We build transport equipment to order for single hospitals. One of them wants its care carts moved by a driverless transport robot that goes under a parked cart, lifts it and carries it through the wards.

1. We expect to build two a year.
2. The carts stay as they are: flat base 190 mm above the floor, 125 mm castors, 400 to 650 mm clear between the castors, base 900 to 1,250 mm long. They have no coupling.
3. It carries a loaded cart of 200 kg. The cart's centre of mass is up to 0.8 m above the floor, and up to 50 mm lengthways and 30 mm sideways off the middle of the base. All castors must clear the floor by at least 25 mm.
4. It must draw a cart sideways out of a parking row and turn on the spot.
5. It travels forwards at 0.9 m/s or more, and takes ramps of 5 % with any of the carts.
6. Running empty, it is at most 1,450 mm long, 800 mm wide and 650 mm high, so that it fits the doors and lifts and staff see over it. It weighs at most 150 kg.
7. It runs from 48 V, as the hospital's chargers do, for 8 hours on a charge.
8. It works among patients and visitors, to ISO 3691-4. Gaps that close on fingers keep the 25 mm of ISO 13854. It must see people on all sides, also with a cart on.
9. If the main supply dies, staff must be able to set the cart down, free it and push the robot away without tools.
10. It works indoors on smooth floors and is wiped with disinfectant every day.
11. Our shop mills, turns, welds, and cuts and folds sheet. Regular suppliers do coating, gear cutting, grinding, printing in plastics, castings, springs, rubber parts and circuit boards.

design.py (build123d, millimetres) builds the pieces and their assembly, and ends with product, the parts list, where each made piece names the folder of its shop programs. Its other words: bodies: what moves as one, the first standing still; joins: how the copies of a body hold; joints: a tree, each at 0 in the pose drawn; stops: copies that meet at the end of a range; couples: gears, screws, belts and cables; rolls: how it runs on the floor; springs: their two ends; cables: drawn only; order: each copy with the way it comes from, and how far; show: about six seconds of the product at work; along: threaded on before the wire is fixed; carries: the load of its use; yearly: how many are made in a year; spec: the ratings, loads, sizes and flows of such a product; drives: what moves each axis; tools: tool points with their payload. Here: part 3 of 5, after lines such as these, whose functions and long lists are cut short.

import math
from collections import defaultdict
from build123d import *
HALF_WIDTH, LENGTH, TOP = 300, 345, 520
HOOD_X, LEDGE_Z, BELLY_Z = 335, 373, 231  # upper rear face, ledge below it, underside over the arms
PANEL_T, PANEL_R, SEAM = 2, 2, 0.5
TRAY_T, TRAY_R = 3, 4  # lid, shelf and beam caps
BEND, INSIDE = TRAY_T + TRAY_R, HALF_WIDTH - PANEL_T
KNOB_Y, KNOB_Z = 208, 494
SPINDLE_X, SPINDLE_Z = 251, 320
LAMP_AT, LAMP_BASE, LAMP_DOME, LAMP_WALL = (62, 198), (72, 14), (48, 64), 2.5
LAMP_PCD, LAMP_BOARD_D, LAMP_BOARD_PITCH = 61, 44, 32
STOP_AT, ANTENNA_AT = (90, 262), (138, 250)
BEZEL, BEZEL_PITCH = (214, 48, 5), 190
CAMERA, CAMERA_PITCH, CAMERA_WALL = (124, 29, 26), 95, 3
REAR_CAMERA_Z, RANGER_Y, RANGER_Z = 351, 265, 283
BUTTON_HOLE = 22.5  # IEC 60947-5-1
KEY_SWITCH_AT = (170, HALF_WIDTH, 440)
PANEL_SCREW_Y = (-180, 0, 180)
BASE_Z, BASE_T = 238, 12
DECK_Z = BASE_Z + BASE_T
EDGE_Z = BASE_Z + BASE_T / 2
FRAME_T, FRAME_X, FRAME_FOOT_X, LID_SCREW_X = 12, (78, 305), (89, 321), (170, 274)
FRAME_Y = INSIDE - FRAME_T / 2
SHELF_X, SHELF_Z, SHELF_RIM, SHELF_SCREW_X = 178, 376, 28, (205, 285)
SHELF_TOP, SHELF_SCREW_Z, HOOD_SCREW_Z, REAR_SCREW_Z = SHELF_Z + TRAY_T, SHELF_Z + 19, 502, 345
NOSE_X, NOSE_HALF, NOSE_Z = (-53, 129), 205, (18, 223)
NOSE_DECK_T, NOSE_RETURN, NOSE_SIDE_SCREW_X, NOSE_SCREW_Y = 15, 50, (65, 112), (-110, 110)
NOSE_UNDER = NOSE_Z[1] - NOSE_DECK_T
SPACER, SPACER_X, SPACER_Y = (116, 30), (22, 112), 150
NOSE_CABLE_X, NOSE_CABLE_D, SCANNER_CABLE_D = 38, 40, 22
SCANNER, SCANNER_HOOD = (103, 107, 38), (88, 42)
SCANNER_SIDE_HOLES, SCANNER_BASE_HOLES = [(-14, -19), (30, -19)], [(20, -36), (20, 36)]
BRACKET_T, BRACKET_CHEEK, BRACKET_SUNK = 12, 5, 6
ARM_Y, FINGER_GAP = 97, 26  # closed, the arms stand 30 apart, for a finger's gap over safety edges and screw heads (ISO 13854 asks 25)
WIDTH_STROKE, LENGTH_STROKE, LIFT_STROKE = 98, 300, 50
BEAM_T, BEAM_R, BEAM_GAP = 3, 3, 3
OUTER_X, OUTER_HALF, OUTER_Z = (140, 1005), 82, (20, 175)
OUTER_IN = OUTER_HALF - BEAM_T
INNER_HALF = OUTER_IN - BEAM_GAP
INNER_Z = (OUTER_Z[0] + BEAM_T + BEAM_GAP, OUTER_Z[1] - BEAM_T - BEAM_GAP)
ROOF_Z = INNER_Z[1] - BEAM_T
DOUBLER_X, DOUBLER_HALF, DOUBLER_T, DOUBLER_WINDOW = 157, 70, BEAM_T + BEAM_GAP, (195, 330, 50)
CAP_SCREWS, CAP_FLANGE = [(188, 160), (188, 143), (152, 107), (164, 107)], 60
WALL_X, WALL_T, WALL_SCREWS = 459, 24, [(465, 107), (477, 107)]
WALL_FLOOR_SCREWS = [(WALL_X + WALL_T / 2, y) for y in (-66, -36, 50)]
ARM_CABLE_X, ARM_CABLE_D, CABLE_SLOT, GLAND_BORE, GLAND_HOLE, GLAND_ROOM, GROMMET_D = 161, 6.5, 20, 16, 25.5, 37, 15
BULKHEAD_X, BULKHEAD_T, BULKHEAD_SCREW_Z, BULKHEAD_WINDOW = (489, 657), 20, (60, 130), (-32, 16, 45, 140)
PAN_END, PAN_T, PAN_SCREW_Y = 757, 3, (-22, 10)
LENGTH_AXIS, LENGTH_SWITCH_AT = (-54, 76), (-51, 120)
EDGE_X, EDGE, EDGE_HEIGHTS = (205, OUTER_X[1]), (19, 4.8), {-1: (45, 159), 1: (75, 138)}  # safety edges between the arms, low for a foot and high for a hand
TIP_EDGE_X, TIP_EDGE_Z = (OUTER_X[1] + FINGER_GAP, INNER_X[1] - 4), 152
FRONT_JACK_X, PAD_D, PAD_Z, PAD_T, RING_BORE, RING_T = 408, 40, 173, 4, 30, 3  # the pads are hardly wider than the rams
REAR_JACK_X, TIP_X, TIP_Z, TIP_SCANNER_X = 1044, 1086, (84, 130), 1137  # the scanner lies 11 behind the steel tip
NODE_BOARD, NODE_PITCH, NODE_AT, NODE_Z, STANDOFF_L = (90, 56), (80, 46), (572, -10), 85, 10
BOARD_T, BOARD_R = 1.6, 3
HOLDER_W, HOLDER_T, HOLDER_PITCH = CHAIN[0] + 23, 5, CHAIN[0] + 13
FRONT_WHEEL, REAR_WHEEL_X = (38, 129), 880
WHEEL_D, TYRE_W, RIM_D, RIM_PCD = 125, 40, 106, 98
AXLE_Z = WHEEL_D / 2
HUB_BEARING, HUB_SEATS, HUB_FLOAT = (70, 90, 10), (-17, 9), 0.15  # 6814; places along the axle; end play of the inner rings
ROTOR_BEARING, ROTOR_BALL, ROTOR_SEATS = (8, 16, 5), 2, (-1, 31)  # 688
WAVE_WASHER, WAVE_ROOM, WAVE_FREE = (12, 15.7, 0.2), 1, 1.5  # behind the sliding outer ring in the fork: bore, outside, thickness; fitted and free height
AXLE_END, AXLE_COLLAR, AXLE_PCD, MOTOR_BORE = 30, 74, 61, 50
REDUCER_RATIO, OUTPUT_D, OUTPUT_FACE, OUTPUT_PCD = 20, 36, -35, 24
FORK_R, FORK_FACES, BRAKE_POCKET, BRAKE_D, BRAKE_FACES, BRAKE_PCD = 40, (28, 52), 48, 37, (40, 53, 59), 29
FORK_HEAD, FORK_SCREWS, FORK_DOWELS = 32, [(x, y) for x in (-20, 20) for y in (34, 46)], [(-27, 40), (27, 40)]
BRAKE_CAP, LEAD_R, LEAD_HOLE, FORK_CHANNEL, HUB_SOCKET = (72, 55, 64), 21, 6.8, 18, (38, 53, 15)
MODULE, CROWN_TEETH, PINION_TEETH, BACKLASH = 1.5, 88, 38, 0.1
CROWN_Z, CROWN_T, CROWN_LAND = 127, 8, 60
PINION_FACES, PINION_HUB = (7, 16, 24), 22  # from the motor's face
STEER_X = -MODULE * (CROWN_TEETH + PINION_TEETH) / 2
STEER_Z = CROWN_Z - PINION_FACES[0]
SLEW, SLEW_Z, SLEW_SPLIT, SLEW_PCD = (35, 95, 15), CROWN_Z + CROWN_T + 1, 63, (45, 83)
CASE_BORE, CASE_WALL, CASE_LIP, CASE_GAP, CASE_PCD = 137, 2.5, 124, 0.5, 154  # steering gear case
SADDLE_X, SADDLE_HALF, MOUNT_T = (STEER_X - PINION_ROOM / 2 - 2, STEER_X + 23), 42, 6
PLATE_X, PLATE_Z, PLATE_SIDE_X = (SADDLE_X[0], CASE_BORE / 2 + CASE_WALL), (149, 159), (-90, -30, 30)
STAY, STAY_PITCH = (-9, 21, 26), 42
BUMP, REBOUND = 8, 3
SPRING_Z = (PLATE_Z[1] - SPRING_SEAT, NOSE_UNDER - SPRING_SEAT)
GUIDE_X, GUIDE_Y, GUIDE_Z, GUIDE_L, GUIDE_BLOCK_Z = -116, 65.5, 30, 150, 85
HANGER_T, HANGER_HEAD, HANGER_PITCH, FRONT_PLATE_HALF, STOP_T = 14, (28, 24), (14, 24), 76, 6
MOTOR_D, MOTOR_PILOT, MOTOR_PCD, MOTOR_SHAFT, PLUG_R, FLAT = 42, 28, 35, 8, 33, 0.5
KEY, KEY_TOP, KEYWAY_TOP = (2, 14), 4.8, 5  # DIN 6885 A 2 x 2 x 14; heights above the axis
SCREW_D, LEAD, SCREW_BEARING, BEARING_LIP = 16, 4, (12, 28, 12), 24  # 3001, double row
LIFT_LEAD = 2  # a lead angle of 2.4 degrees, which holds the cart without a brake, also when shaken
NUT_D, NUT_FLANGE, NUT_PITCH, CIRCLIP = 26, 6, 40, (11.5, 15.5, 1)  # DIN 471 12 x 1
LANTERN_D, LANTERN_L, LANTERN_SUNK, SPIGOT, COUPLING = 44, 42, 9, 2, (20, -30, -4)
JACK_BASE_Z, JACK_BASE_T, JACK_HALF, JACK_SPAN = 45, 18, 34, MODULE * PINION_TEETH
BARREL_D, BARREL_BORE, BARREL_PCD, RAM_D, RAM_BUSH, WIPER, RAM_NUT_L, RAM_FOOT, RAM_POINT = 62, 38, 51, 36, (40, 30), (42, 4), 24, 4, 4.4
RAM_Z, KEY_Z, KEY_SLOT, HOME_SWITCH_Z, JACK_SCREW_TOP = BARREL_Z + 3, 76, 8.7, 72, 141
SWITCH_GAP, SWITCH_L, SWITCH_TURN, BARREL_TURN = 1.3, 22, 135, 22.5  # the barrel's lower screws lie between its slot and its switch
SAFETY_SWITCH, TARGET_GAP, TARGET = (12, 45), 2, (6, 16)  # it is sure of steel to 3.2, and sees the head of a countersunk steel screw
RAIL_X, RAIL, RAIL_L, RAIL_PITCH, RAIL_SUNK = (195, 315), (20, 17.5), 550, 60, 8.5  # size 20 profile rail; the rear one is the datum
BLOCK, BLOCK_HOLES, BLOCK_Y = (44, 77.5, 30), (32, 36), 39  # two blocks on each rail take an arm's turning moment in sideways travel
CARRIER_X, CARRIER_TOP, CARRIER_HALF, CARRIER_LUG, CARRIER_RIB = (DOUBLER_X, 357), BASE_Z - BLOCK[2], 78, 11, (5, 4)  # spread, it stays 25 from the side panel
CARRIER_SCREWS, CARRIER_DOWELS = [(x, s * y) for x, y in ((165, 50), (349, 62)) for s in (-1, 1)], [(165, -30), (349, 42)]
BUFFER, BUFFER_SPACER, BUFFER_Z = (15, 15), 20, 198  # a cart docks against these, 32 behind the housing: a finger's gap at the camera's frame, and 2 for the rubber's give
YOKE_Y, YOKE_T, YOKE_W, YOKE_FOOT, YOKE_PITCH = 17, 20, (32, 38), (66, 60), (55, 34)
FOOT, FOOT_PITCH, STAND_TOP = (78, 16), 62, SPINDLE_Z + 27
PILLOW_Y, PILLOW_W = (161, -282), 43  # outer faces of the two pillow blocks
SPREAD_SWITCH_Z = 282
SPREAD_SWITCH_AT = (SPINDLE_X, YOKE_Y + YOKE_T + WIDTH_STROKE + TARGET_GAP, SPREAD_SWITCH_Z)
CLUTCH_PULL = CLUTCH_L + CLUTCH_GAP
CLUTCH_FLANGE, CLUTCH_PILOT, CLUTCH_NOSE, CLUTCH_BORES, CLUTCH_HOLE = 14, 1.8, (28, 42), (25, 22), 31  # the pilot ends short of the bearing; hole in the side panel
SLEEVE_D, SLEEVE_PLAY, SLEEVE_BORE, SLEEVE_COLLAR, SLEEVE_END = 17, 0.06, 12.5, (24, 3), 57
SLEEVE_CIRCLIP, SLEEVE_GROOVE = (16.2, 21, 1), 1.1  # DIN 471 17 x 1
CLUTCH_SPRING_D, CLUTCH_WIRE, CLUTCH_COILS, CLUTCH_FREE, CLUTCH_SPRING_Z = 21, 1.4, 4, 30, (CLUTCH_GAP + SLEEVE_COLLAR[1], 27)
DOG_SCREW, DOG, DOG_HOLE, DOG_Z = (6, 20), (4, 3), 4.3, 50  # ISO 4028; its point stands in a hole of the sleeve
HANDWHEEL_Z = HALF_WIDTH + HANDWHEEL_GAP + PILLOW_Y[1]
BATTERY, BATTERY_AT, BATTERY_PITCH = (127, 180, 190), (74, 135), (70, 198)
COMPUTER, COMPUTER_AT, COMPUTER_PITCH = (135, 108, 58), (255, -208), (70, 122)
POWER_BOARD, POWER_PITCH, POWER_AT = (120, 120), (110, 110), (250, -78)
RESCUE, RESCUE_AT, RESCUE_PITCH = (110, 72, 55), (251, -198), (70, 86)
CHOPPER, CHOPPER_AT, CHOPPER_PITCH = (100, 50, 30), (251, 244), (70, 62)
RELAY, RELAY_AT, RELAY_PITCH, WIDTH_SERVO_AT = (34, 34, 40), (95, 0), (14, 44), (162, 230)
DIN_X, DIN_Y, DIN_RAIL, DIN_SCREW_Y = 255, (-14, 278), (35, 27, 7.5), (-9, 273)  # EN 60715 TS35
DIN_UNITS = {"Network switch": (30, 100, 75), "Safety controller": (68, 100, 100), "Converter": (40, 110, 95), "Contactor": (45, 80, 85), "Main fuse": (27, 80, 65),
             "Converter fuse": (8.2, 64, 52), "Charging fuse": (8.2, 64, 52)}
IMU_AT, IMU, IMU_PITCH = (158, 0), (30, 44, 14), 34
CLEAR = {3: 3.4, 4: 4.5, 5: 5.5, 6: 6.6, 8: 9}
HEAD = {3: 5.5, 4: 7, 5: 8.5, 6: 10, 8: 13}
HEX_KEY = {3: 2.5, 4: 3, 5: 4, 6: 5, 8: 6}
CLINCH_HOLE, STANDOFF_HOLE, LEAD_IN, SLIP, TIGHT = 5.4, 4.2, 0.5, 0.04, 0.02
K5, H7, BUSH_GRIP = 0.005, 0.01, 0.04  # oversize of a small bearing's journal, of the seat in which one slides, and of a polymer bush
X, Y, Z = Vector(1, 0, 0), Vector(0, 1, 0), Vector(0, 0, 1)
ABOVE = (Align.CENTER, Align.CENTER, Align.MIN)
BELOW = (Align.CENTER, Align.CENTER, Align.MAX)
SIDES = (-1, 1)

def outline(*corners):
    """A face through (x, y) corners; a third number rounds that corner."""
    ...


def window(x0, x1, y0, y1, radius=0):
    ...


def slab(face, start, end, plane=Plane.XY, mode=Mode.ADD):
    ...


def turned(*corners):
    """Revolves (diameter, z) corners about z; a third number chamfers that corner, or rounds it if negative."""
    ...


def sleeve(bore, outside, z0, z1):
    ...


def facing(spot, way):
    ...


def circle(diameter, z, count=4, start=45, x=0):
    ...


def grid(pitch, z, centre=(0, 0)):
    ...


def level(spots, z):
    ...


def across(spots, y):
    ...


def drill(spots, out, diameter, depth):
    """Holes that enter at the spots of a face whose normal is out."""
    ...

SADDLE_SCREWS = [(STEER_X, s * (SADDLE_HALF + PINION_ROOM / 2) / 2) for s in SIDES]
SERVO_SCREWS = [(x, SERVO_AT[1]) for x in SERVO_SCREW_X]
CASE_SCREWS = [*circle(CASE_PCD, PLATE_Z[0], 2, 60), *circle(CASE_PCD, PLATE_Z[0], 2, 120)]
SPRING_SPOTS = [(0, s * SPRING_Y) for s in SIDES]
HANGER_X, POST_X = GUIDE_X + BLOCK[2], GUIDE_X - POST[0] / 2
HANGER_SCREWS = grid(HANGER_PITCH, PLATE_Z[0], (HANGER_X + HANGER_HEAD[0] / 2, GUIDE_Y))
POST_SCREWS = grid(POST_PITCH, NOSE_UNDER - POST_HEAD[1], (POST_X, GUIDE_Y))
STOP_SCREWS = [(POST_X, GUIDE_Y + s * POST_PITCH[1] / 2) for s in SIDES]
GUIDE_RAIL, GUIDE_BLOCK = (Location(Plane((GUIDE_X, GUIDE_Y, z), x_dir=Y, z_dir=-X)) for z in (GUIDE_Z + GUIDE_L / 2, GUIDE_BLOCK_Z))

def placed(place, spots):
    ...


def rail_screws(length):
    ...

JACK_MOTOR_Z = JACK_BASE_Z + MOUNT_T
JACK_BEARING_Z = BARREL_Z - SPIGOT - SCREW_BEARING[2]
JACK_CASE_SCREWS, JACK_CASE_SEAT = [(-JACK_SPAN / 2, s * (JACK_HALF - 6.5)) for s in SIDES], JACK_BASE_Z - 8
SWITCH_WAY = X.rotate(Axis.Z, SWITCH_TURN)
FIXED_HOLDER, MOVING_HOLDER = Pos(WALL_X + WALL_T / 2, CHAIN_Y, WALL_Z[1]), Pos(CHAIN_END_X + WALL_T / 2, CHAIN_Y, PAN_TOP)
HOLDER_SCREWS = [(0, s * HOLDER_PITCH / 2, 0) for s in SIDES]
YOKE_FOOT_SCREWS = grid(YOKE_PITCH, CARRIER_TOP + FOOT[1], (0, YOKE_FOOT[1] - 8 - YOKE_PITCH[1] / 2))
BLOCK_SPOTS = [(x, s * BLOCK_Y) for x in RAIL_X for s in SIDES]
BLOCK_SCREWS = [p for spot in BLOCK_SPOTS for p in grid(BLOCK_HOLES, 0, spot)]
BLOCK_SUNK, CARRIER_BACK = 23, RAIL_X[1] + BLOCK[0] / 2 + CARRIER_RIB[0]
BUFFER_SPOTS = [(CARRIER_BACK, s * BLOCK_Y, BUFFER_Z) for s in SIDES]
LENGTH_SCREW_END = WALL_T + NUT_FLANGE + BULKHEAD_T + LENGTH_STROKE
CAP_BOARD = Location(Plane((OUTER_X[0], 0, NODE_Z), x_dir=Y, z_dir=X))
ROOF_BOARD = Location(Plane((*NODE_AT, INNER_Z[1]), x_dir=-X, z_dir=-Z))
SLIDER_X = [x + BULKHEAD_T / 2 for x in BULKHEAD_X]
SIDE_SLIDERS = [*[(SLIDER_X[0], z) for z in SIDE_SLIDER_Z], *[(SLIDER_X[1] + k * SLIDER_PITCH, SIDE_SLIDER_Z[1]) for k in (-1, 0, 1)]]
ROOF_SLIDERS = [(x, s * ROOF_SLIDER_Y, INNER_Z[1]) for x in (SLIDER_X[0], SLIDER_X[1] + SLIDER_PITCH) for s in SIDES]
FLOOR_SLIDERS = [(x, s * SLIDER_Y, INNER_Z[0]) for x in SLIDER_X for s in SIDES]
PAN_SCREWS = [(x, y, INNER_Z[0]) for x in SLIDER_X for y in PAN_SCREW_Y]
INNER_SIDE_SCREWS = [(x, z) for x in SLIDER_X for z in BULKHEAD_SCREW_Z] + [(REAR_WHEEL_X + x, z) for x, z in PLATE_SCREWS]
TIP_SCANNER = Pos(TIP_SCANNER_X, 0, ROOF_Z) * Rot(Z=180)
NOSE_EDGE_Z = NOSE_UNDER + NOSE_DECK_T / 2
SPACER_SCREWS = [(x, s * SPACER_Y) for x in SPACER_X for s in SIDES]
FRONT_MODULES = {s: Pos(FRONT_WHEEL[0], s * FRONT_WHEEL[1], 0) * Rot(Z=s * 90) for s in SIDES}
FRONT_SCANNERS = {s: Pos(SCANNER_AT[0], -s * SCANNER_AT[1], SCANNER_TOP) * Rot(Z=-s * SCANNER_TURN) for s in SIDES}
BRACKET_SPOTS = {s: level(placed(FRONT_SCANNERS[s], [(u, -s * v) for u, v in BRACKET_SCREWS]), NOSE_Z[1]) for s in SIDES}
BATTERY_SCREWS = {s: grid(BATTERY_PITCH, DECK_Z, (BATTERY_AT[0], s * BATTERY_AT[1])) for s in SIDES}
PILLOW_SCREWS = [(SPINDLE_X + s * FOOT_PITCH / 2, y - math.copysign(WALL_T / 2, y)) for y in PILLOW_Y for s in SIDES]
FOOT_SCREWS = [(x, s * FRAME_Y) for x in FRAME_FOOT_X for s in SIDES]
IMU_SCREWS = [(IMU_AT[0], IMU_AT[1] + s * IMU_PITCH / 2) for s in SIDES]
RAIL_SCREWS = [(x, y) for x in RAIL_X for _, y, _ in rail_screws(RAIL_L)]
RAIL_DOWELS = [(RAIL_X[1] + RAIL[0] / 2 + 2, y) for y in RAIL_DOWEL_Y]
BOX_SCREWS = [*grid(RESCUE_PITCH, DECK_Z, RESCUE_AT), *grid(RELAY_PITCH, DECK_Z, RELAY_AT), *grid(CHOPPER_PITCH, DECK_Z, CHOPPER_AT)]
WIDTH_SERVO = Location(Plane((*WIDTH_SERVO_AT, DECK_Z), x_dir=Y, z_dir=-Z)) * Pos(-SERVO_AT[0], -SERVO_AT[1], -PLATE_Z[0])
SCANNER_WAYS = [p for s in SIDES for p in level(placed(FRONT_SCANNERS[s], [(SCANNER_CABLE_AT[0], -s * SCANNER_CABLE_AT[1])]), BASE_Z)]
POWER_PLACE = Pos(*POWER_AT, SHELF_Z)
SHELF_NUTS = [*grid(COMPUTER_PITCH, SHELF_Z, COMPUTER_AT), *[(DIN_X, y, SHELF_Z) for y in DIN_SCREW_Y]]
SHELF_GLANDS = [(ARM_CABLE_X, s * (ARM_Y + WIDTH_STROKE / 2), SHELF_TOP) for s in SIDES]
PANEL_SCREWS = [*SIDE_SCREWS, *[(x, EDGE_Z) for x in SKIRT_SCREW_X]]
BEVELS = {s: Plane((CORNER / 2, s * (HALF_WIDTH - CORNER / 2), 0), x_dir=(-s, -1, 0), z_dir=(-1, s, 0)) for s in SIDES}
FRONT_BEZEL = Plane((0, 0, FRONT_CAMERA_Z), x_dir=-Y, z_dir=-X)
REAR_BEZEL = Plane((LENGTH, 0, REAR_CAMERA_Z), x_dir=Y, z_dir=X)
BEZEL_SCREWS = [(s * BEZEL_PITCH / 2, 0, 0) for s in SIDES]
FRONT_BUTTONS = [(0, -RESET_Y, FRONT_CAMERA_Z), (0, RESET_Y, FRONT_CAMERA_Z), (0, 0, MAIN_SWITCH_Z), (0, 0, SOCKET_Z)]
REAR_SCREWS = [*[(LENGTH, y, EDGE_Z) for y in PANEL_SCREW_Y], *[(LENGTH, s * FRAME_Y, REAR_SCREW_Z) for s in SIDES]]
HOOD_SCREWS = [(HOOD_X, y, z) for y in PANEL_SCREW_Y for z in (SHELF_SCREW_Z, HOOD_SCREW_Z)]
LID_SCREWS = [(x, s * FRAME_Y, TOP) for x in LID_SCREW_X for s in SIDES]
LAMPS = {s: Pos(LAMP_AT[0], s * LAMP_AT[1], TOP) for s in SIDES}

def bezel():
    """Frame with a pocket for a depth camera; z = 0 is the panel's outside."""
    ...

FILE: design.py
def make_rear_bezel():
    ledge = LEDGE_Z - REAR_CAMERA_Z
    with BuildPart() as frame:
        bezel()
        slab(window(4 - BEZEL[0] / 2, BEZEL[0] / 2 - 4, ledge + 0.3, BEZEL[1] / 2 + 1), HOOD_X - LENGTH + SEAM, 0)  # lip over the ledge
        slab(window(-CAMERA[0] / 2 - 0.4, CAMERA[0] / 2 + 0.4, -BEZEL[1], 0), 0, BEZEL[2], mode=Mode.SUBTRACT)  # open below the camera
    return frame.part


def make_lamp_dome():
    (base, step), (dome, height), wall = LAMP_BASE, LAMP_DOME, LAMP_WALL
    with BuildPart() as lamp:
        turned((LAMP_BOARD_D + 6, 0), (base, 0), (base, step, -4), (dome, step), (dome, height, -18), (0, height), (0, height - wall), (dome - 2 * wall, height - wall, wall - 18),
               (dome - 2 * wall, step - wall), (LAMP_BOARD_D + 6, step - 6))
        drill(circle(LAMP_PCD, 0, 3, 0), -Z, 2.3, 9)
    return lamp.part


# Boards

def bare_board(size, pitch):
    with BuildPart() as board:
        with BuildSketch():
            RectangleRounded(*size, BOARD_R)
            with GridLocations(*pitch, 2, 2):
                Circle(1.6, mode=Mode.SUBTRACT)
        extrude(amount=BOARD_T)
    return board.part


def make_power_board():
    return bare_board(POWER_BOARD, POWER_PITCH)


def make_node_board():
    return bare_board(NODE_BOARD, NODE_PITCH)


def make_lamp_board():
    with BuildPart() as board:
        with BuildSketch():
            Circle(LAMP_BOARD_D / 2)
            with GridLocations(0, LAMP_BOARD_PITCH, 1, 2):
                Circle(1.6, mode=Mode.SUBTRACT)
        extrude(amount=BOARD_T)
    return board.part


# Bought electrics

def make_camera():
    length, height, depth = CAMERA
    face = BEZEL[2] - 1
    with BuildPart() as camera:
        slab(window(-length / 2, length / 2, -height / 2, height / 2, 5), face - depth, face)
        drill([(x, 0, face) for x in (-47, -12, 14, 47)], Z, 11, 0.6)
        drill(circle(CAMERA_PITCH, face - depth, 2, 0), -Z, 4, 7)
    return camera.part


def make_panel_unit(*head):
    """A unit for a 22.5 hole: z = 0 is the face that it bears on, and head its outline above."""
    with BuildPart() as unit:
        turned((0, -42), (19, -42), (19, -22), (22, -22), (22, 0), *head)
    return unit.part


def make_main_switch():
    with BuildPart() as switch:
        add(make_panel_unit((44, 0), (44, 8, 1), (0, 8)))
        slab(window(-5, 5, -20, 20, 3), 8, 24)
    return switch.part


def make_stop_collar():
    with BuildPart() as collar:
        turned((BUTTON_HOLE, 0), (44, 0), (40, 8, -1), (BUTTON_HOLE, 8))
    return collar.part


def make_radome():
    with BuildPart() as radome:
        turned((0, 34), (24, 34), (22, 60, -8), (0, 60))
    return radome.part


def make_thumb_screw():
    with BuildPart() as screw:
        turned((0, -8), (4, -8, LEAD_IN), (4, 0), (10, 0), (10, 3), (16, 3), (16, 10, 1), (0, 10))
    return screw.part


def make_footed_box(size, pitch, foot, screw):
    """A unit whose mounting plate stands out on both y sides."""
    with BuildPart() as unit:
        slab(window(-size[0] / 2, size[0] / 2, -size[1] / 2, size[1] / 2, 5), 0, size[2])
        slab(window(-pitch[0] / 2 - 10, pitch[0] / 2 + 10, -pitch[1] / 2 - 6, pitch[1] / 2 + 6, 3), 0, foot)
        drill(grid(pitch, foot), Z, CLEAR[screw], foot)
    return unit.part


def make_battery():
    with BuildPart() as pack:
        add(make_footed_box(BATTERY, BATTERY_PITCH, 4, 6))
        with Locations(*[(BATTERY[0] / 2 - 18, s * 45, BATTERY[2]) for s in SIDES]):
            Cylinder(9, 10, align=ABOVE)
    return pack.part


def make_computer():
    with BuildPart() as computer:
        add(make_footed_box(COMPUTER, COMPUTER_PITCH, 3, 4))
        with Locations((0, 0, COMPUTER[2])), GridLocations(0, 12, 1, 8):
            Box(COMPUTER[0], 7, 10, align=BELOW, mode=Mode.SUBTRACT)
    return computer.part


def make_inertial_sensor():
    with BuildPart() as sensor:
        slab(window(-IMU[0] / 2, IMU[0] / 2, -IMU[1] / 2, IMU[1] / 2, 3), 0, IMU[2])
        drill(circle(IMU_PITCH, IMU[2], 2, 90), Z, CLEAR[4], IMU[2])
    return sensor.part


def make_mounting_rail():
    brim, crown, height = DIN_RAIL
    side = [(crown / 2, 0), (crown / 2, height - 1), (brim / 2, height - 1), (brim / 2, height), (crown / 2 - 1, height), (crown / 2 - 1, 1)]
    with BuildPart() as rail:
        slab(outline(*side, *[(-x, z) for x, z in reversed(side)]), -DIN_Y[1], -DIN_Y[0], Plane.XZ)
        drill([(0, y, 1) for y in DIN_SCREW_Y], Z, CLEAR[4], 1)
    return rail.part


def make_rail_unit(width, length, height):
    brim, crown, depth = DIN_RAIL
    side = [(crown / 2 + 1, 3), (length / 2, 3), (length / 2, 0.7 * height), (length / 2 - 15, 0.7 * height), (length / 2 - 15, height)]
    with BuildPart() as unit:
        slab(outline(*side, *[(-x, z) for x, z in reversed(side)]), -width, 0, Plane.XZ)
        slab(window(-crown / 2 - 1, crown / 2 + 1, 0, depth), -width, 0, Plane.XZ, Mode.SUBTRACT)
        slab(window(-brim / 2, brim / 2, depth - 1, depth), -width, 0, Plane.XZ, Mode.SUBTRACT)
    return unit.part

# Standard parts

def make_screw(kind, size, length):
    """Cap (ISO 4762), button head (ISO 7380), countersunk (ISO 10642) or set screw (ISO 4026)."""
    tip, dome = min(0.12 * size, 0.6), 1.9 * size if size < 6 else 10.5
    head, key = {"Cap": ([(size, 0), (HEAD[size], 0), (HEAD[size], size, 0.1 * size), (0, size)], HEX_KEY[size]),
                 "Button": ([(size, 0), (dome, 0), (dome, 0.08 * size), (0.9 * dome, 0.24 * size), (0.68 * dome, 0.43 * size), (0.42 * dome, 0.55 * size), (0, 0.55 * size)], 0.6 * size),
                 "Countersunk": ([(size, -0.62 * size), (2.24 * size, 0), (0, 0)], 0.6 * size),
                 "Set": ([(size, 0), (0, 0)], 0.5 * size)}[kind]
    with BuildPart() as screw:
        turned((0, -length), (size, -length, tip), *head)
        with BuildSketch(Plane.XY.offset(head[-1][1])):
            RegularPolygon(key / 2, 6, major_radius=False)
        extrude(amount=-0.4 * size, mode=Mode.SUBTRACT)
    return screw.part


def make_dog_screw():
    """Set screw with a dog point (ISO 4028)."""
    (size, length), (point, reach) = DOG_SCREW, DOG
    with BuildPart() as screw:
        turned((0, -length), (point, -length, 0.3), (point, reach - length), (size, reach - length, LEAD_IN), (size, 0), (0, 0))
        with BuildSketch():
            RegularPolygon(size / 4, 6, major_radius=False)
        extrude(amount=-0.4 * size, mode=Mode.SUBTRACT)
    return screw.part


def make_tapping_screw():
    with BuildPart() as screw:
        turned((0, -9.5), (2.9, -9.5, 0.8), (2.9, 0), (5.6, 0), (5.6, 2.4, -1.2), (0, 2.4))
    return screw.part


def make_dowel(diameter, length):
    with BuildPart() as dowel:
        turned((0, 0), (diameter, 0, 0.1 * diameter), (diameter, length, 0.1 * diameter), (0, length))
    return dowel.part


def make_clinch_nut():
    with BuildPart() as nut:
        turned((4, -0.9), (CLINCH_HOLE, -0.9), (CLINCH_HOLE, 0), (7.9, 0), (7.9, 2), (4, 2))
    return nut.part


def make_grommet():
    """For a 3 mm sheet whose outside is z = 0."""
    with BuildPart() as grommet:
        turned((9, -5), (19, -5, -0.8), (19, -3), (GROMMET_D, -3), (GROMMET_D, 0), (19, 0), (19, 2, -0.8), (9, 2))
    return grommet.part


def make_gland():
    """M25 x 1.5, in halves that close round cables with their plugs on; z = 0 is the face that it bears on."""
    with BuildPart() as gland:
        turned((GLAND_BORE + 3, -8), (25, -8, LEAD_IN), (25, 0), (24, 4), (24, 6), (30, 6, 1), (30, 28, -5), (GLAND_BORE, 28), (GLAND_BORE, 16), (GLAND_BORE + 3, 13))
        with BuildSketch():
            RegularPolygon(30 / 2, 6, major_radius=False, rotation=30)
            Circle((GLAND_BORE + 3) / 2, mode=Mode.SUBTRACT)
        extrude(amount=4)
    return gland.part


def make_thin_nut(thread, across_flats, height):
    with BuildPart() as nut:
        with BuildSketch():
            RegularPolygon(across_flats / 2, 6, major_radius=False, rotation=30)
            Circle(thread / 2, mode=Mode.SUBTRACT)
        extrude(amount=height)
    return nut.part


def make_cable_bush(hole):
    with BuildPart() as bush:
        turned((hole - 4, -BASE_T, -1), (hole + BUSH_GRIP, -BASE_T, 0.3), (hole + BUSH_GRIP, 0), (hole + 4, 0), (hole + 4, 1.5), (hole - 4, 1.5, -1))
    return bush.part


def make_tube(bore, outside, z0, z1):
    with BuildPart() as tube:
        sleeve(bore, outside, z0, z1)
    return tube.part


# Assembly: each copy's place, body and step

places, bodies = defaultdict(list), defaultdict(list, chassis=[])
joins, joints, couples, stops, drives, springs, wheels, pads, cables, screw_kinds = [], [], [], [], [], [], [], [], [], {}


class Bench:
    """Puts copies together in one frame and notes the steps."""

    def __init__(self, frame=Pos(), body="chassis"):
        self.frame, self.body, self.steps = frame, body, []

    def point(self, *spot):
        return [round(v, 3) for v in (self.frame * Pos(*spot)).position]

    def way(self, direction):
        return [round(v, 6) for v in (self.frame * Pos(direction)).position - self.frame.position]

    def within(self, place=Pos(), body=None):
        """The same steps, seen from another frame or body."""
        bench = Bench(self.frame * place, body or self.body)
        bench.steps = self.steps
        return bench

    def aside(self, place=Pos(), body=None):
        return Bench(self.frame * place, body or self.body)

    def copy(self, name, place=Pos(), body=None, join=None):
        places[name].append(self.frame * place)
        copy = f"{name}-{len(places[name])}"
        bodies[body or self.body].append(copy)
        if join:
            joins.append([copy, *join])
        return copy

    def step(self, copies, way=Z, travel=150):
        self.steps.append({"put": copies, "from": self.way(way), "travel": travel} if self.steps else {"put": copies})
        return copies

    def put(self, name, place=Pos(), way=Z, travel=150, **words):
        return self.step([self.copy(name, place, **words)], way, travel)[0]

    def many(self, name, spots, out, travel=30, **words):
        return self.step([self.copy(name, facing(p, out), **words) for p in spots], out, travel)

    def screws(self, kind, size, length, spots, out, **words):
        name = f"{kind} screw M{size}x{length}"
        screw_kinds[name] = (kind, size, length)
        return self.many(name, spots, out, length + 25, **words)

    def fit(self, name, bench, way=Z, travel=200):
        self.steps.append({"group": name, "steps": bench.steps})
        self.steps.append({"put": ["@" + name], "from": self.way(way), "travel": travel})

    def bearing(self, name, z, way, housing, shaft_body, housing_body=None):
        """The outer ring is pressed into the housing, or left to slide if none is named."""
        outer = self.copy(name + " outer ring", Pos(0, 0, z), housing_body, housing and (housing, "press"))
        return self.step([self.copy(name + " inner ring", Pos(0, 0, z), shaft_body), outer], way, 60)[0]

    def run(self, diameter, *corners):
        """Points along a cable that goes from corner to corner, in bends of a little over three diameters."""
        spots = [Vector(*c) for c in corners]
        ways = [(b - a).normalized() for a, b in zip(spots, spots[1:])]
        marks = [(spots[0], ways[0])]
        for spot, before, after in zip(spots[1:], ways, ways[1:]):
            tangent = 3.1 * diameter * math.tan(math.radians(before.get_angle(after)) / 2)
            marks += [(spot - before * tangent, before), (spot + after * tangent, after)]
        marks.append((spots[-1], ways[-1]))
        return [[self.body, self.point(p), self.way(w)] for k, (p, w) in enumerate(marks) if not k or (p - marks[k - 1][0]).length > 1]

    def cable(self, diameter, *corners, colour="black", then=()):
        cables.append({"d": diameter, "finish": colour + " rubber", "through": [*self.run(diameter, *corners), *then]})

    def joint(self, name, kind, on, spot, axis, **words):
        joints.append({"name": name, "type": kind, "on": on, "moves": name, "at": self.point(*spot), "axis": self.way(axis), **words})


def gear_motor(bench, name, body, plug):
    """Case and shaft of a gear motor whose face is the bench's z = 0."""
    bench.joint(body, "hinge", bench.body, (0, 0, 0), Z)
    return bench.step([bench.copy(name, Rot(Z=plug)), bench.copy(name + " shaft", HALF_TOOTH, body)], -Z, 60)


def pinion(bench):
    gear = bench.put("Pinion", travel=40)
    bench.screws("Set", 4, 6, [(KEY_TOP + 6, 0, sum(PINION_FACES[1:]) / 2)], X)
    return gear


HALF_TOOTH = Rot(Z=180 / PINION_TEETH)
HUB = Location(Plane((0, 0, AXLE_Z), x_dir=-X, z_dir=Y))


def hub_drive(hub, tag):
    """Axle, motor, reducer, wheel, fork, brake and encoder."""
    wheel, rotor = f"{tag} wheel", f"{tag} rotor"
    axle = hub.put("Axle")
    front = hub.bearing("Rotor bearing", ROTOR_SEATS[0], Z, axle, rotor)
    stator = hub.put("Wheel motor stator", join=(axle, "glue"))
    spindle = hub.aside(body=rotor)
    shaft = spindle.put("Rotor shaft", join=(front, "press"))
    magnets = spindle.put("Wheel motor rotor", way=-Z, join=(shaft, "glue"))
    joins.append([spindle.bearing("Rotor bearing", ROTOR_SEATS[1], Z, None, rotor, hub.body), shaft, "press"])
    hub.fit(rotor, spindle)  # the front inner ring is backed through the axle's web
    running = hub.aside(body=wheel)
    rim = running.put("Wheel rim")
    tyre = running.put("Tyre", way=-Z, join=(rim, "glue"))
    running.bearing("Hub bearing", HUB_SEATS[0], -Z, rim, hub.body)
    running.put("Hub spacer", body=hub.body)
    running.bearing("Hub bearing", HUB_SEATS[1], Z, rim, hub.body)
    hub.fit(wheel, running, -Z)
    _, sun, output = hub.step([hub.copy("Reducer case"), hub.copy("Reducer input", body=rotor, join=(shaft, "glue")), hub.copy("Reducer output", body=wheel)], -Z, 60)
    hub.screws("Cap", 4, 12, circle(AXLE_PCD, HUB_SEATS[0] - 5), -Z)
    hub.put("Wheel cap", way=-Z, body=wheel)
    hub.screws("Cap", 4, 12, circle(OUTPUT_PCD, OUTPUT_FACE - 5), -Z, body=wheel)
    hub.screws("Cap", 4, 16, circle(RIM_PCD, -TYRE_W / 2 - 6), -Z, body=wheel)
    side = hub.aside()
    fork = side.put("Fork")
    side.put("Wave washer", Pos(0, 0, ROTOR_SEATS[1] + ROTOR_BEARING[2] + WAVE_ROOM / 2), -Z, 30)  # stuck in with grease; it preloads both bearings
    hub.fit(f"{tag} fork", side)
    hub.step([hub.copy("Brake"), hub.copy("Brake disc", body=rotor, join=(shaft, "glue"))], Z, 40)
    hub.step([hub.copy("Wheel encoder"), hub.copy("Wheel encoder magnet", body=rotor, join=(shaft, "glue"))], Z, 40)
    hub.screws("Button", 3, 25, circle(BRAKE_PCD, BRAKE_FACES[2], 2, 0), Z)
    hub.put("Hub socket", join=(fork, "glue"))  # bedded in silicone, which also seals the channel
    hub.put("Brake cap")
    hub.screws("Cap", 5, 35, circle(AXLE_PCD, BRAKE_CAP[1]), Z)
    hub.joint(wheel, "hinge", hub.body, (0, 0, 0), Z)
    hub.joint(rotor, "hinge", hub.body, (0, 0, 0), Z)
    couples.append({"follows": rotor, "drive": wheel, "ratio": REDUCER_RATIO, "between": [sun, output], "unit": True})
    drives.append({"joint": wheel, "by": [stator, magnets], "rated": 9, "peak": 27, "speed": 917, "brake": True})
    wheels.append([wheel, tyre])
    return fork


def wheel_module(bench, tag, turn, plate_name):
    """The bench stands on the floor under the wheel; the module's plate is turned by turn."""
    steering, motor = f"{tag} steering", f"{tag} steering motor"
    fork, fixed = bench.within(body=steering), bench.within(Rot(Z=turn))
    fork.joint(steering, "hinge", bench.body, (0, 0, SLEW_Z), Z)
    head = hub_drive(fork.within(HUB), tag)
    fork.many("Dowel", level(FORK_DOWELS, CROWN_Z - 7), Z, join=(head, "press"))
    fixed.put("Steering gear case")
    crown = fork.put("Crown gear")
    fork.screws("Cap", 5, 12, level(FORK_SCREWS, CROWN_Z + CROWN_T - 5), Z)
    fixed.step([fixed.copy("Slip ring"), fork.copy("Slip ring rotor", join=(crown, "glue"))])  # its plug goes down the crown's window into the hub socket
    fork.step([fork.copy("Slewing ring inner"), fixed.copy("Slewing ring outer")])
    fork.screws("Cap", 4, 16, circle(SLEW_PCD[0], SLEW_Z + SLEW[2] - 4.5), Z)
    plate = fixed.put(plate_name)
    fixed.screws("Button", 5, 20, circle(SLEW_PCD[1], PLATE_Z[1]), Z)
    fixed.screws("Button", 3, 8, level(CASE_SCREWS, PLATE_Z[0] - CASE_WALL), -Z)
    fixed.put("Slip ring stay")
    fixed.screws("Button", 3, 8, circle(STAY_PITCH, PLATE_Z[1] + PANEL_T, 2, 90), Z)
    saddle = fixed.aside()
    saddle.put("Motor saddle")
    face = saddle.within(Pos(STEER_X, 0, STEER_Z))
    case, shaft = gear_motor(face, "Steering motor", motor, -90)
    face.screws("Countersunk", 4, 12, circle(MOTOR_PCD, MOUNT_T), Z)
    gear = pinion(face.within(HALF_TOOTH, motor))
    fixed.fit(motor, saddle, -X, 80)
    fixed.screws("Button", 5, 20, level(SADDLE_SCREWS, PLATE_Z[1]), Z)
    fixed.put("Servo drive", way=-Z)
    fixed.screws("Button", 4, 16, level(SERVO_SCREWS, PLATE_Z[1]), Z)
    couples.append({"follows": motor, "drive": steering, "ratio": -CROWN_TEETH / PINION_TEETH, "between": [gear, crown]})
    drives.append({"joint": steering, "by": [case, shaft], "rated": 11.5, "peak": 20, "speed": 220})
    return plate


def jack(beam, x, tag, plug, kind, length, seat_z):
    """Builds a jack, hangs it under the beam's roof and puts its pad on."""
    lift, screw, motor = f"{tag} lift", f"{tag} lift screw", f"{tag} lift motor"
    bench, beam = beam.aside(Pos(x, 0, 0)), beam.within(Pos(x, 0, 0))
    bench.joint(lift, "slide", bench.body, (0, 0, ROOF_Z), Z, range=[0, LIFT_STROKE])
    bench.joint(screw, "hinge", bench.body, (0, 0, JACK_BEARING_Z), Z)
    ring = bench.bearing("Screw bearing", JACK_BEARING_Z, Z, bench.put("Jack base"), screw)
    tube = bench.aside()
    barrel = tube.put("Jack barrel")
    tube.many("Home switch", [SWITCH_WAY * (RAM_D / 2 + SWITCH_GAP) + Z * HOME_SWITCH_Z], SWITCH_WAY)  # sees the ram in the lowest 8 of its stroke only, when no cart can be on it
    tube.many("Switch nut", [SWITCH_WAY * BARREL_D / 2 + Z * HOME_SWITCH_Z], SWITCH_WAY)
    bench.fit(f"{tag} barrel", tube)
    bench.screws("Cap", 5, 20, circle(BARREL_PCD, JACK_BASE_Z + 10, start=BARREL_TURN), -Z)
    spindle, nut = bench.step([bench.copy("Lift screw", body=screw, join=(ring, "press")), bench.copy("Lift nut", body=lift)])
    bench.put("Circlip", Pos(0, 0, JACK_BEARING_Z), -Z, 40, body=screw, join=(spindle, "snap"))
    bench.put("Ram bush", join=(barrel, "press"))
    bench.put("Jack ram", body=lift, join=(nut, "glue"))  # retaining compound; the guide screw pins the nut too
    bench.put("Ram wiper", join=(barrel, "press"))
    guide, = bench.screws("Cap", 5, 6, [(RAM_D / 2, 0, KEY_Z)], X, body=lift)
    face = bench.within(Pos(-JACK_SPAN, 0, JACK_MOTOR_Z) * Rot(Y=180))
    case, shaft = gear_motor(face, "Screw motor", motor, plug)
    face.screws("Countersunk", 4, 12, circle(MOTOR_PCD, MOUNT_T), Z)
    driver = pinion(face.within(HALF_TOOTH, motor))
    driven = pinion(bench.within(Pos(0, 0, JACK_MOTOR_Z) * Rot(X=180), screw))
    bench.put("Jack gear case", way=-Z, travel=40)
    bench.screws("Cap", 4, 16, level(JACK_CASE_SCREWS, JACK_CASE_SEAT), -Z)
    beam.fit(lift, bench, -Z)
    beam.screws(kind, 5, length, circle(BARREL_PCD, seat_z), Z)
    pad = beam.put("Lift pad", body=lift)
    beam.screws("Countersunk", 6, 16, [(0, 0, PAD_Z + PAD_T + 2)], Z, body=lift)
    pads.append((beam.put("Pad ring", body=lift, join=(pad, "glue")), beam.point(0, 0, PAD_Z + PAD_T + RING_T)))
    couples.append({"follows": screw, "drive": lift, "ratio": -360 / LIFT_LEAD, "between": [spindle, nut], "unit": True})
    couples.append({"follows": motor, "drive": screw, "ratio": 1, "between": [driver, driven]})
    stops.extend([{"joint": lift, "at": 0, "between": [nut, barrel]}, {"joint": lift, "at": LIFT_STROKE, "between": [guide, barrel]}])
    drives.append({"joint": lift, "by": [case, shaft], "rated": 1000, "peak": 1400, "speed": 8})


def screw_drive(bench, name, body, screw, ring, plug):
    """Lock nut, coupling, lantern and gear motor on the end of a lead screw."""
    joins.append([ring, screw, "press"])
    bench.many("Lock nut", [(0, 0, SPIGOT)], -Z, body=body)
    coupling = bench.put("Coupling", way=-Z, body=body, join=(screw, "clamp"))
    bench.put("Lantern", way=-Z)
    face = bench.within(Pos(0, 0, -LANTERN_L))
    case, shaft = face.step([face.copy(name, Rot(Z=plug)), face.copy(name + " shaft", body=body, join=(coupling, "clamp"))], -Z, 60)
    bench.screws("Cap", 4, 65, circle(MOTOR_PCD, WALL_T - LANTERN_SUNK), Z)
    bench.joint(body, "hinge", bench.body, (0, 0, 0), Z)
    return [case, shaft]


def board(bench, name, sheet, spots):
    """A board on standoffs that are pressed into a sheet from its far face, z = 0."""
    bench.step([bench.copy("Standoff", Pos(p), join=(sheet, "press")) for p in spots], -Z, 20)
    bench.put(name, Pos(0, 0, STANDOFF_L))
    bench.screws("Button", 3, 6, level(spots, STANDOFF_L + BOARD_T), Z)


def gland(bench, spots, thickness):
    bench.many("Cable gland", spots, Z)
    bench.many("Gland nut", [Vector(p) - Z * thickness for p in spots], -Z)


def scanner(bench, place, way):
    bench.step([bench.copy("Scanner housing", place), bench.copy("Scanner optics", place)], way)


def safety_edge(bench, name, side, half, z, beam):
    """On the wall that faces the other arm."""
    bench.put(name, Pos(0, -side * half, z) * Rot(X=90 + 90 * side), -Y * side, 30, join=(beam, "glue"))


def inner_beam(bench, arm_side, tag, outer):
    length, screw_body = bench.body, f"{tag} length screw"
    beam = bench.put("Inner beam")
    bench.put("Tip plate", way=X, join=(beam, "weld"))
    bench.many("Slider", ROOF_SLIDERS, Z, join=(beam, "press"))
    for side in SIDES:
        bench.many("Slider", across(SIDE_SLIDERS, side * INNER_HALF), Y * side, join=(beam, "press"))
    safety_edge(bench, "Tip safety edge", arm_side, INNER_HALF, TIP_EDGE_Z, beam)
    board(bench.within(ROOF_BOARD), "Node board", beam, grid(NODE_PITCH, 0))
    module = bench.aside(Pos(REAR_WHEEL_X, 0, 0))
    wheel_module(module, f"{tag} rear", 0, "Module plate")
    bench.fit(f"{tag} rear module", module, -Z)
    jack(bench, REAR_JACK_X, f"{tag} rear", 90, "Button", 12, INNER_Z[1])
    scanner(bench, TIP_SCANNER, X)
    bench.screws("Button", 5, 10, level(placed(TIP_SCANNER, SCANNER_BASE_HOLES), INNER_Z[1]), Z)
    bench.put("Bulkhead", Pos(BULKHEAD_X[1], 0, 0), -Z, 200)
    drive = bench.aside(body=outer)
    wall = drive.put("Thrust wall")
    drive.many("Length switch", [(BULKHEAD_X[0] - TARGET_GAP, *LENGTH_SWITCH_AT)], -X, 60)  # made when the arm is drawn in
    drive.many("Safety switch nut", [(WALL_X, *LENGTH_SWITCH_AT)], -X)
    drive.put("Cable holder", FIXED_HOLDER, Z, 40)
    drive.screws("Button", 4, 12, placed(FIXED_HOLDER, level(HOLDER_SCREWS, HOLDER_T)), Z)
    axis = drive.within(Location(Plane((WALL_X, *LENGTH_AXIS), x_dir=Z, z_dir=X)))
    ring = axis.bearing("Screw bearing", SPIGOT, -Z, wall, screw_body)
    screw, nut = drive.step([axis.copy("Length screw", body=screw_body), drive.copy("Length nut", Location(Plane((BULKHEAD_X[0], *LENGTH_AXIS), x_dir=Y, z_dir=X)), length)], X, 60)
    motor = screw_drive(axis, "Length motor", screw_body, screw, ring, 0)
    pushed = drive.aside(body=length)
    pushed.put("Bulkhead", Pos(BULKHEAD_X[0], 0, 0))
    pushed.screws("Countersunk", *TARGET, [(BULKHEAD_X[0], *LENGTH_SWITCH_AT)], -X)
    drive.fit(f"{tag} bulkhead", pushed, X, 400)
    drive.many("Shoulder screw", [(BULKHEAD_X[0], LENGTH_AXIS[0], LENGTH_AXIS[1] + s * NUT_PITCH / 2) for s in SIDES], X, 50, body=length)
    washer = axis.put("Stop washer", Pos(0, 0, LENGTH_SCREW_END), body=screw_body)
    axis.screws("Button", 6, 12, [(0, 0, LENGTH_SCREW_END + 2)], Z, body=screw_body, join=(screw, "glue"))  # 9 N m and thread locker, against 2.4 N m of drag at the stop
    bench.fit(f"{tag} length drive", drive, -X, 400)
    for side in SIDES:
        bench.screws("Button", 4, 10, across(INNER_SIDE_SCREWS, side * INNER_HALF), Y * side)
    belly = bench.aside()
    pan = belly.put("Belly pan")
    belly.many("Slider", FLOOR_SLIDERS, -Z, join=(pan, "press"))
    belly.many("Clinch nut", placed(MOVING_HOLDER, level(HOLDER_SCREWS, -PAN_T)), -Z, join=(pan, "press"))
    belly.put("Cable holder", MOVING_HOLDER, Z, 40)
    belly.screws("Button", 4, 10, placed(MOVING_HOLDER, level(HOLDER_SCREWS, HOLDER_T)), Z)
    bench.fit(f"{tag} belly", belly, -Z, 60)
    bench.screws("Button", 4, 10, PAN_SCREWS, -Z)
    bench.joint(length, "slide", outer, (sum(SLIDER_X) / 2, 0, sum(INNER_Z) / 2), X, range=[0, LENGTH_STROKE])
    couples.append({"follows": screw_body, "drive": length, "ratio": -360 / LEAD, "between": [screw, nut], "unit": True})
    stops.extend([{"joint": length, "at": 0, "between": [nut, wall]}, {"joint": length, "at": LENGTH_STROKE, "between": [nut, washer]}])
    drives.append({"joint": length, "by": motor, "rated": 500, "peak": 900, "speed": 30})


def arm_carrier(bench, tag, side):
    """Runs onto the rails with its front blocks loose; their screws are open from below until the arm is hung."""
    carrier = bench.aside()
    plate = carrier.put("Arm carrier")
    carrier.many("Large dowel", level(CARRIER_DOWELS, ROOF_Z), Z, join=(plate, "press"))
    carrier.many("Buffer spacer", BUFFER_SPOTS, X)
    carrier.many("Docking buffer", [Vector(p) + X * BUFFER_SPACER for p in BUFFER_SPOTS], X, 50)
    carrier.step([carrier.copy("Runner block", Pos(*spot, BASE_Z)) for spot in BLOCK_SPOTS])
    bench.fit(f"{tag} carrier", carrier, Y * side, 400)
    bench.screws("Cap", 5, 16, level(BLOCK_SCREWS, OUTER_Z[1] + BLOCK_SUNK), -Z)


def arm(main, side, tag):
    bench = main.aside(Pos(0, side * ARM_Y, 0), f"{tag} width")
    hung = main.within(Pos(0, side * ARM_Y, 0), bench.body)
    bench.joint(bench.body, "slide", main.body, (SPINDLE_X, 0, CARRIER_TOP), Y * side, range=[0, WIDTH_STROKE])
    arm_carrier(hung, tag, side)
    beam = bench.put("Outer beam")
    bench.put("Beam doubler", way=-Z, travel=200, join=(beam, "weld"))
    bench.put("Beam floor", way=-Z, join=(beam, "weld"))
    for z in EDGE_HEIGHTS[side]:
        safety_edge(bench, "Safety edge", side, OUTER_HALF, z, beam)
    gland(bench, [(ARM_CABLE_X, 0, OUTER_Z[1])], BEAM_T)
    jack(bench, FRONT_JACK_X, f"{tag} front", 0, "Countersunk", 16, ROOF_Z + DOUBLER_T)
    inner = bench.aside(body=f"{tag} length")
    inner_beam(inner, side, tag, bench.body)
    bench.fit(f"{tag} inner beam", inner, X, 750)
    bench.screws("Button", 4, 10, across(WALL_SCREWS, -OUTER_HALF), -Y)
    bench.screws("Countersunk", 4, 12, level(WALL_FLOOR_SCREWS, OUTER_Z[0]), -Z)
    cap = bench.aside()
    sheet = cap.put("Beam cap")
    for s in SIDES:
        cap.many("Clinch nut", across(CAP_SCREWS, s * (OUTER_IN - TRAY_T)), -Y * s, join=(sheet, "press"))
    board(cap.within(CAP_BOARD), "Node board", sheet, grid(NODE_PITCH, 0))
    bench.fit(f"{tag} cap", cap, -Z)
    for s in SIDES:
        bench.screws("Button", 4, 8, across(CAP_SCREWS, s * OUTER_HALF), Y * s)
    main.fit(f"{tag} arm", bench, -Z, 250)
    hung.screws("Cap", 6, 20, level(CARRIER_SCREWS, OUTER_Z[1] + CARRIER_LUG), Z)


def suspension_post(nose):
    nose.put("Suspension post", way=-Z, travel=60)
    nose.screws("Cap", 6, 30, POST_SCREWS, -Z)
    nose.put("Suspension rail", GUIDE_RAIL, X, 30)
    nose.screws("Cap", 5, 20, placed(GUIDE_RAIL, level(rail_screws(GUIDE_L), RAIL_SUNK - RAIL[1])), X)


def front_wheel(main, side, tag, deck):
    bench, nose = main.aside(Pos(FRONT_WHEEL[0], side * FRONT_WHEEL[1], 0), f"{tag} suspension"), main.within(FRONT_MODULES[side])
    module = bench.within(Rot(Z=side * 90))
    module.joint(bench.body, "slide", main.body, (HANGER_X, GUIDE_Y, GUIDE_BLOCK_Z), Z, range=[-REBOUND, BUMP])
    bumpers = nose.step([nose.copy("Bump stop", Pos(*spot), join=(deck, "press")) for spot in SPRING_SPOTS], -Z, 30)
    coils = nose.step([nose.copy("Wheel spring", Pos(*spot, SPRING_Z[0])) for spot in SPRING_SPOTS], -Z, 60)
    plate = wheel_module(bench, f"{tag} front", side * 90, "Front module plate")
    slide = module.aside()
    hanger = slide.put("Module hanger")
    slide.put("Runner block", GUIDE_BLOCK, -X, 30)
    slide.screws("Cap", 5, 20, placed(GUIDE_BLOCK, grid(BLOCK_HOLES, -BLOCK[2] - HANGER_T)), X)
    module.fit(f"{tag} hanger", slide, Y, 60)
    module.screws("Cap", 6, 25, level(HANGER_SCREWS, PLATE_Z[1]), Z)
    main.fit(f"{tag} front module", bench, -Z, 250)
    stop = nose.put("Rebound stop", way=-Z, travel=30)
    nose.screws("Button", 6, 16, level(STOP_SCREWS, GUIDE_Z - STOP_T), -Z)
    springs.extend({"copy": coil, "from": [bench.body, nose.point(*spot, SPRING_Z[0])], "to": [main.body, nose.point(*spot, SPRING_Z[1])]} for coil, spot in zip(coils, SPRING_SPOTS))
    stops.extend([{"joint": bench.body, "at": -REBOUND, "between": [hanger, stop]}, {"joint": bench.body, "at": BUMP, "between": [plate, bumpers[0]]}])


CLUTCH = Location(Plane((SPINDLE_X, PILLOW_Y[1], SPINDLE_Z), x_dir=Z, z_dir=-Y))


def handwheel_clutch(bench):
    """Built aside with grease on the sleeve and the spring's ends; it goes over the width screw's hexagon."""
    unit, body = bench.aside(), "handwheel"
    housing = unit.put("Clutch housing")
    spring = unit.put("Clutch spring", Pos(0, 0, CLUTCH_SPRING_Z[0]), -Z, 60)
    slider = unit.put("Clutch sleeve", way=-Z, travel=80, body=body)
    clip = unit.put("Sleeve circlip", Pos(0, 0, CLUTCH_NOSE[1] + SLEEVE_CIRCLIP[2]), travel=30, body=body, join=(slider, "snap"))
    bench.fit("handwheel clutch", unit, Z, 60)
    bench.screws("Cap", 4, 25, circle(MOTOR_PCD, LANTERN_SUNK - WALL_T), -Z)
    bench.joint(body, "turn-slide", bench.body, (0, 0, CLUTCH_SPRING_Z[1]), Z, range={"slide": [0, CLUTCH_PULL]})
    springs.append({"copy": spring, "from": [body, bench.point(0, 0, CLUTCH_SPRING_Z[0])], "to": [bench.body, bench.point(0, 0, CLUTCH_SPRING_Z[1])]})
    stops.extend({"joint": f"{body}.slide", "at": at, "between": [copy, housing]} for at, copy in ((0, clip), (CLUTCH_PULL, slider)))


def width_drive(main, base):
    bench, body = main.aside(), "width screw"
    axis = bench.within(Location(Plane((SPINDLE_X, PILLOW_Y[0], SPINDLE_Z), x_dir=Z, z_dir=-Y)))
    nuts = {s: bench.copy("Width nut", Location(Plane((SPINDLE_X, s * YOKE_Y, SPINDLE_Z), x_dir=X, z_dir=Y * s)), f"{tag} width") for s, tag in TAGS.items()}
    screw = bench.step([axis.copy("Width screw", body=body), *nuts.values()])[0]
    rings = {}
    for (side, tag), y in zip(TAGS.items(), PILLOW_Y[::-1]):
        turn = Rot(Z=90 - 90 * side)
        yoke = bench.put("Width yoke", Pos(SPINDLE_X, side * YOKE_Y, 0) * turn, Y * side, 350, body=f"{tag} width")
        bench.many("Shoulder screw", [(SPINDLE_X, side * YOKE_Y, SPINDLE_Z + s * NUT_PITCH / 2) for s in SIDES], Y * side, 50, body=f"{tag} width")
        if side > 0:
            bench.screws("Countersunk", *TARGET, [(SPINDLE_X, YOKE_Y + YOKE_T, SPREAD_SWITCH_Z)], Y, body=f"{tag} width")
        block = bench.put("Pillow block", Pos(SPINDLE_X, y, 0) * turn, Y * side)
        rings[side] = bench.within(facing((SPINDLE_X, y, SPINDLE_Z), -Y * side)).bearing("Screw bearing", SPIGOT, -Z, block, body)
        stops.extend({"joint": f"{tag} width", "at": at, "between": [yoke, base]} for at in (0, WIDTH_STROKE))
    joins.append([rings[-1], screw, "press"])
    handwheel_clutch(bench.within(CLUTCH))
    bench.many("Spread switch", [SPREAD_SWITCH_AT], Y, 60)  # sees the far yoke's steel screw at full spread, and so proves the width encoder
    bench.many("Safety switch nut", [(SPINDLE_X, PILLOW_Y[0], SPREAD_SWITCH_Z)], Y)
    motor = screw_drive(axis, "Width motor", body, screw, rings[1], 90)
    main.fit("width drive", bench)
    main.screws("Cap", 6, 25, level(PILLOW_SCREWS, DECK_Z + FOOT[1]), Z)
    for side, tag in TAGS.items():
        main.screws("Cap", 6, 30, [(SPINDLE_X + p.X, side * (YOKE_Y + p.Y), p.Z) for p in YOKE_FOOT_SCREWS], Z, body=f"{tag} width")
    couples.append({"follows": body, "drive": "near width", "ratio": -360 / LEAD, "between": [screw, nuts[-1]], "unit": True})
    couples.append({"follows": "far width", "drive": body, "ratio": -LEAD / 360, "between": [nuts[1], screw], "unit": True})
    drives.append({"joint": "near width", "by": motor, "rated": 500, "peak": 1400, "speed": 10})


def panel_unit(bench, name, spot, out, thickness):
    """A unit in a 22.5 hole, with its ring nut behind the sheet."""
    bench.many(name, [spot], out, 60)
    bench.many("Ring nut", [Vector(spot) - out * thickness], -out, 60)


def camera(bench, name, plane, panel):
    bench = bench.within(Location(plane))
    bench.many("Clinch nut", level(BEZEL_SCREWS, -PANEL_T), -Z, join=(panel, "press"))
    bench.put(name)
    bench.screws("Button", 4, 8, level(BEZEL_SCREWS, BEZEL[2] - 2), Z)
    bench.put("Depth camera")
    bench.screws("Button", 4, 8, circle(CAMERA_PITCH, BEZEL[2] - 1 - CAMERA[2] - CAMERA_WALL, 2, 0), -Z)


DIN_ROW = ["Network switch", "Safety controller", "Converter", "Contactor", "Contactor", "Main fuse", "Converter fuse", "Charging fuse"]
DIN_START = [DIN_SCREW_Y[0] + 5 + sum(DIN_UNITS[n][0] for n in DIN_ROW[:k]) for k in range(len(DIN_ROW))]

def electrics(main):
    for side in SIDES:
        main.put("Battery", Pos(BATTERY_AT[0], side * BATTERY_AT[1], DECK_Z), travel=300)
        main.screws("Cap", 6, 12, level(BATTERY_SCREWS[side], DECK_Z + 4), Z)
    main.put("Inertial sensor", Pos(*IMU_AT, DECK_Z), travel=300)
    main.screws("Cap", 4, 25, level(IMU_SCREWS, DECK_Z + IMU[2]), Z)
    tray = main.aside()
    shelf = tray.put("Shelf")
    tray.many("Clinch nut", SHELF_NUTS, -Z, join=(shelf, "press"))
    tray.many("Clinch nut", [(HOOD_X - PANEL_T - TRAY_T, y, SHELF_SCREW_Z) for y in PANEL_SCREW_Y], -X, join=(shelf, "press"))
    board(tray.within(POWER_PLACE), "Power board", shelf, grid(POWER_PITCH, 0))
    gland(tray, SHELF_GLANDS, TRAY_T)
    main.fit("shelf", tray)
    for side in SIDES:
        main.screws("Button", 4, 10, across([(x, SHELF_SCREW_Z) for x in SHELF_SCREW_X], side * (INSIDE - FRAME_T - TRAY_T)), -Y * side)
    main.put("Computer", Pos(*COMPUTER_AT, SHELF_TOP))
    main.screws("Button", 4, 8, grid(COMPUTER_PITCH, SHELF_TOP + 3, COMPUTER_AT), Z)
    row = main.aside(Pos(DIN_X, 0, SHELF_TOP))
    rail = row.put("Mounting rail")
    for name, y in zip(DIN_ROW, DIN_START):
        row.put(name, Pos(0, y, 0), Y, 300, join=(rail, "clamp"))
    main.fit("switchgear", row)
    main.screws("Button", 4, 6, [(DIN_X, y, SHELF_TOP + 1) for y in DIN_SCREW_Y], Z)


def covers(main):
    front = main.aside()
    panel = front.put("Front panel")
    for side in SIDES:
        front.put("Corner pane", Location(BEVELS[side]), -BEVELS[side].z_dir, 30, join=(panel, "glue"))
    camera(front, "Front bezel", FRONT_BEZEL, panel)
    for name, spot in zip(("Reset button", "Reset button", "Main switch", "Charging socket"), FRONT_BUTTONS):
        panel_unit(front, name, spot, -X, PANEL_T)
    main.fit("front panel", front, -X)
    main.screws("Button", 4, 10, [(0, y, EDGE_Z) for y in PANEL_SCREW_Y], -X)
    rear = main.aside()
    camera(rear, "Rear bezel", REAR_BEZEL, rear.put("Rear panel"))
    for side in SIDES:
        panel_unit(rear, "Distance sensor", (LENGTH, side * RANGER_Y, RANGER_Z), X, PANEL_T)
    main.fit("rear panel", rear, X)
    main.screws("Button", 4, 10, REAR_SCREWS, X)
    top = main.aside()
    lid = top.put("Lid")
    top.many("Clinch nut", [(HOOD_X - PANEL_T - TRAY_T, y, HOOD_SCREW_Z) for y in PANEL_SCREW_Y], -X, join=(lid, "press"))
    top.many("Clinch nut", [(PANEL_T + TRAY_T, s * KNOB_Y, KNOB_Z) for s in SIDES], X, join=(lid, "press"))
    for side in SIDES:
        lamp = top.within(LAMPS[side])
        lamp.put("Grommet", join=(lid, "snap"))
        board(lamp.within(Pos(0, 0, -TRAY_T)), "Lamp board", lid, circle(LAMP_BOARD_PITCH, 0, 2, 90))
        lamp.put("Lamp dome")
        lamp.many("Tapping screw", circle(LAMP_PCD, -TRAY_T, 3, 0), -Z)
        top.put("Stop collar", Pos(STOP_AT[0], side * STOP_AT[1], TOP))
        panel_unit(top, "Stop button", (STOP_AT[0], side * STOP_AT[1], TOP + 8), Z, TRAY_T + 8)
        antenna = Pos(ANTENNA_AT[0], side * ANTENNA_AT[1], TOP)
        foot = top.copy("Antenna", antenna)
        top.step([foot, top.copy("Antenna radome", antenna, join=(foot, "glue"))])  # the two come as one sealed unit
        top.many("Ring nut", [antenna.position - Z * TRAY_T], -Z, 60)
    main.fit("lid", top)
    main.screws("Button", 4, 10, LID_SCREWS, Z)
    main.many("Thumb screw", [(0, s * KNOB_Y, KNOB_Z) for s in SIDES], -X)
    main.put("Hood panel", travel=200)
    main.screws("Button", 4, 8, HOOD_SCREWS, X)
    for side, tag in TAGS.items():
        flank = main.aside()
        flank.put(f"{tag.title()} side panel")
        if side > 0:
            panel_unit(flank, "Key switch", KEY_SWITCH_AT, Y, PANEL_T)
        main.fit(f"{tag} side", flank, Y * side)
        main.screws("Button", 4, 10, across(PANEL_SCREWS, side * HALF_WIDTH), Y * side)
    wheel = main.within(CLUTCH, "handwheel")
    wheel.put("Handwheel", Pos(0, 0, HANDWHEEL_Z))
    wheel.many("Dog point screw", [((SLEEVE_D - SLEEVE_PLAY) / 2 + DOG_SCREW[1] - DOG[1], 0, DOG_Z)], X, 45)


TAGS = {-1: "near", 1: "far"}


def assemble():
    main = Bench()
    base = main.put("Base plate")
    main.many("Large cable bush", [(NOSE_CABLE_X, 0, DECK_Z)], Z, join=(base, "press"))
    main.many("Small cable bush", SCANNER_WAYS, -Z, join=(base, "press"))
    main.put("Servo drive", WIDTH_SERVO)
    main.screws("Button", 4, 20, level(placed(WIDTH_SERVO, SERVO_SCREWS), BASE_Z), -Z)
    main.put("Rescue battery", Pos(*RESCUE_AT, DECK_Z))
    main.put("Charging relay", Pos(*RELAY_AT, DECK_Z))
    main.put("Brake chopper", Pos(*CHOPPER_AT, DECK_Z))  # the base plate is its heat sink
    main.screws("Button", 4, 12, level(BOX_SCREWS, DECK_Z + 3), Z)
    main.many("Dowel", level(RAIL_DOWELS, BASE_Z + 8.5), -Z, join=(base, "press"))
    main.step([main.copy("Profile rail", Pos(x, 0, BASE_Z)) for x in RAIL_X], -Z)  # the rear one against its dowels, the front one set parallel to it with a dial gauge
    main.screws("Cap", 5, 20, level(RAIL_SCREWS, BASE_Z - RAIL[1] + RAIL_SUNK), -Z)
    main.step([main.copy("Nose spacer", Pos(0, s * SPACER_Y, 0)) for s in SIDES], -Z)
    deck = main.put("Nose deck", way=-Z)
    main.many("Large cable bush", [(NOSE_CABLE_X, 0, NOSE_UNDER)], -Z, join=(deck, "press"))
    main.screws("Cap", 8, 40, level(SPACER_SCREWS, NOSE_UNDER), -Z)
    for side in SIDES:
        suspension_post(main.within(FRONT_MODULES[side]))
    for side, tag in TAGS.items():
        front_wheel(main, side, tag, deck)
    main.put("Nose skirt", way=-Z, travel=250)
    main.screws("Button", 4, 10, [(NOSE_X[0], y, NOSE_EDGE_Z) for y in NOSE_SCREW_Y], -X)
    main.put("Nose back", way=-Z, travel=250)
    main.screws("Button", 4, 10, [(NOSE_X[1], y, NOSE_EDGE_Z) for y in NOSE_SCREW_Y], X)
    for side, tag in TAGS.items():
        main.screws("Button", 4, 10, [(x, side * NOSE_HALF, NOSE_EDGE_Z) for x in NOSE_SIDE_SCREW_X], Y * side)
        corner = main.aside(FRONT_SCANNERS[side])
        corner.put(f"{tag.title()} scanner bracket")
        scanner(corner, Pos(), -Z)
        for s in SIDES:
            corner.screws("Button", 5, 12, across(SCANNER_SIDE_HOLES, s * (SCANNER[1] / 2 + BRACKET_CHEEK)), Y * s)
        main.fit(f"{tag} scanner", corner, -X)
        main.screws("Cap", 6, 20, level(BRACKET_SPOTS[side], NOSE_Z[1] + BRACKET_T - BRACKET_SUNK), Z)
    for side, tag in reversed(TAGS.items()):
        arm(main, side, tag)
    width_drive(main, base)
    for side in SIDES:
        main.put("Side frame", Pos(0, side * FRAME_Y, 0), Y * side)
    main.screws("Cap", 5, 25, level(FOOT_SCREWS, BASE_Z), -Z)
    electrics(main)
    covers(main)
    return main.steps


order = assemble()
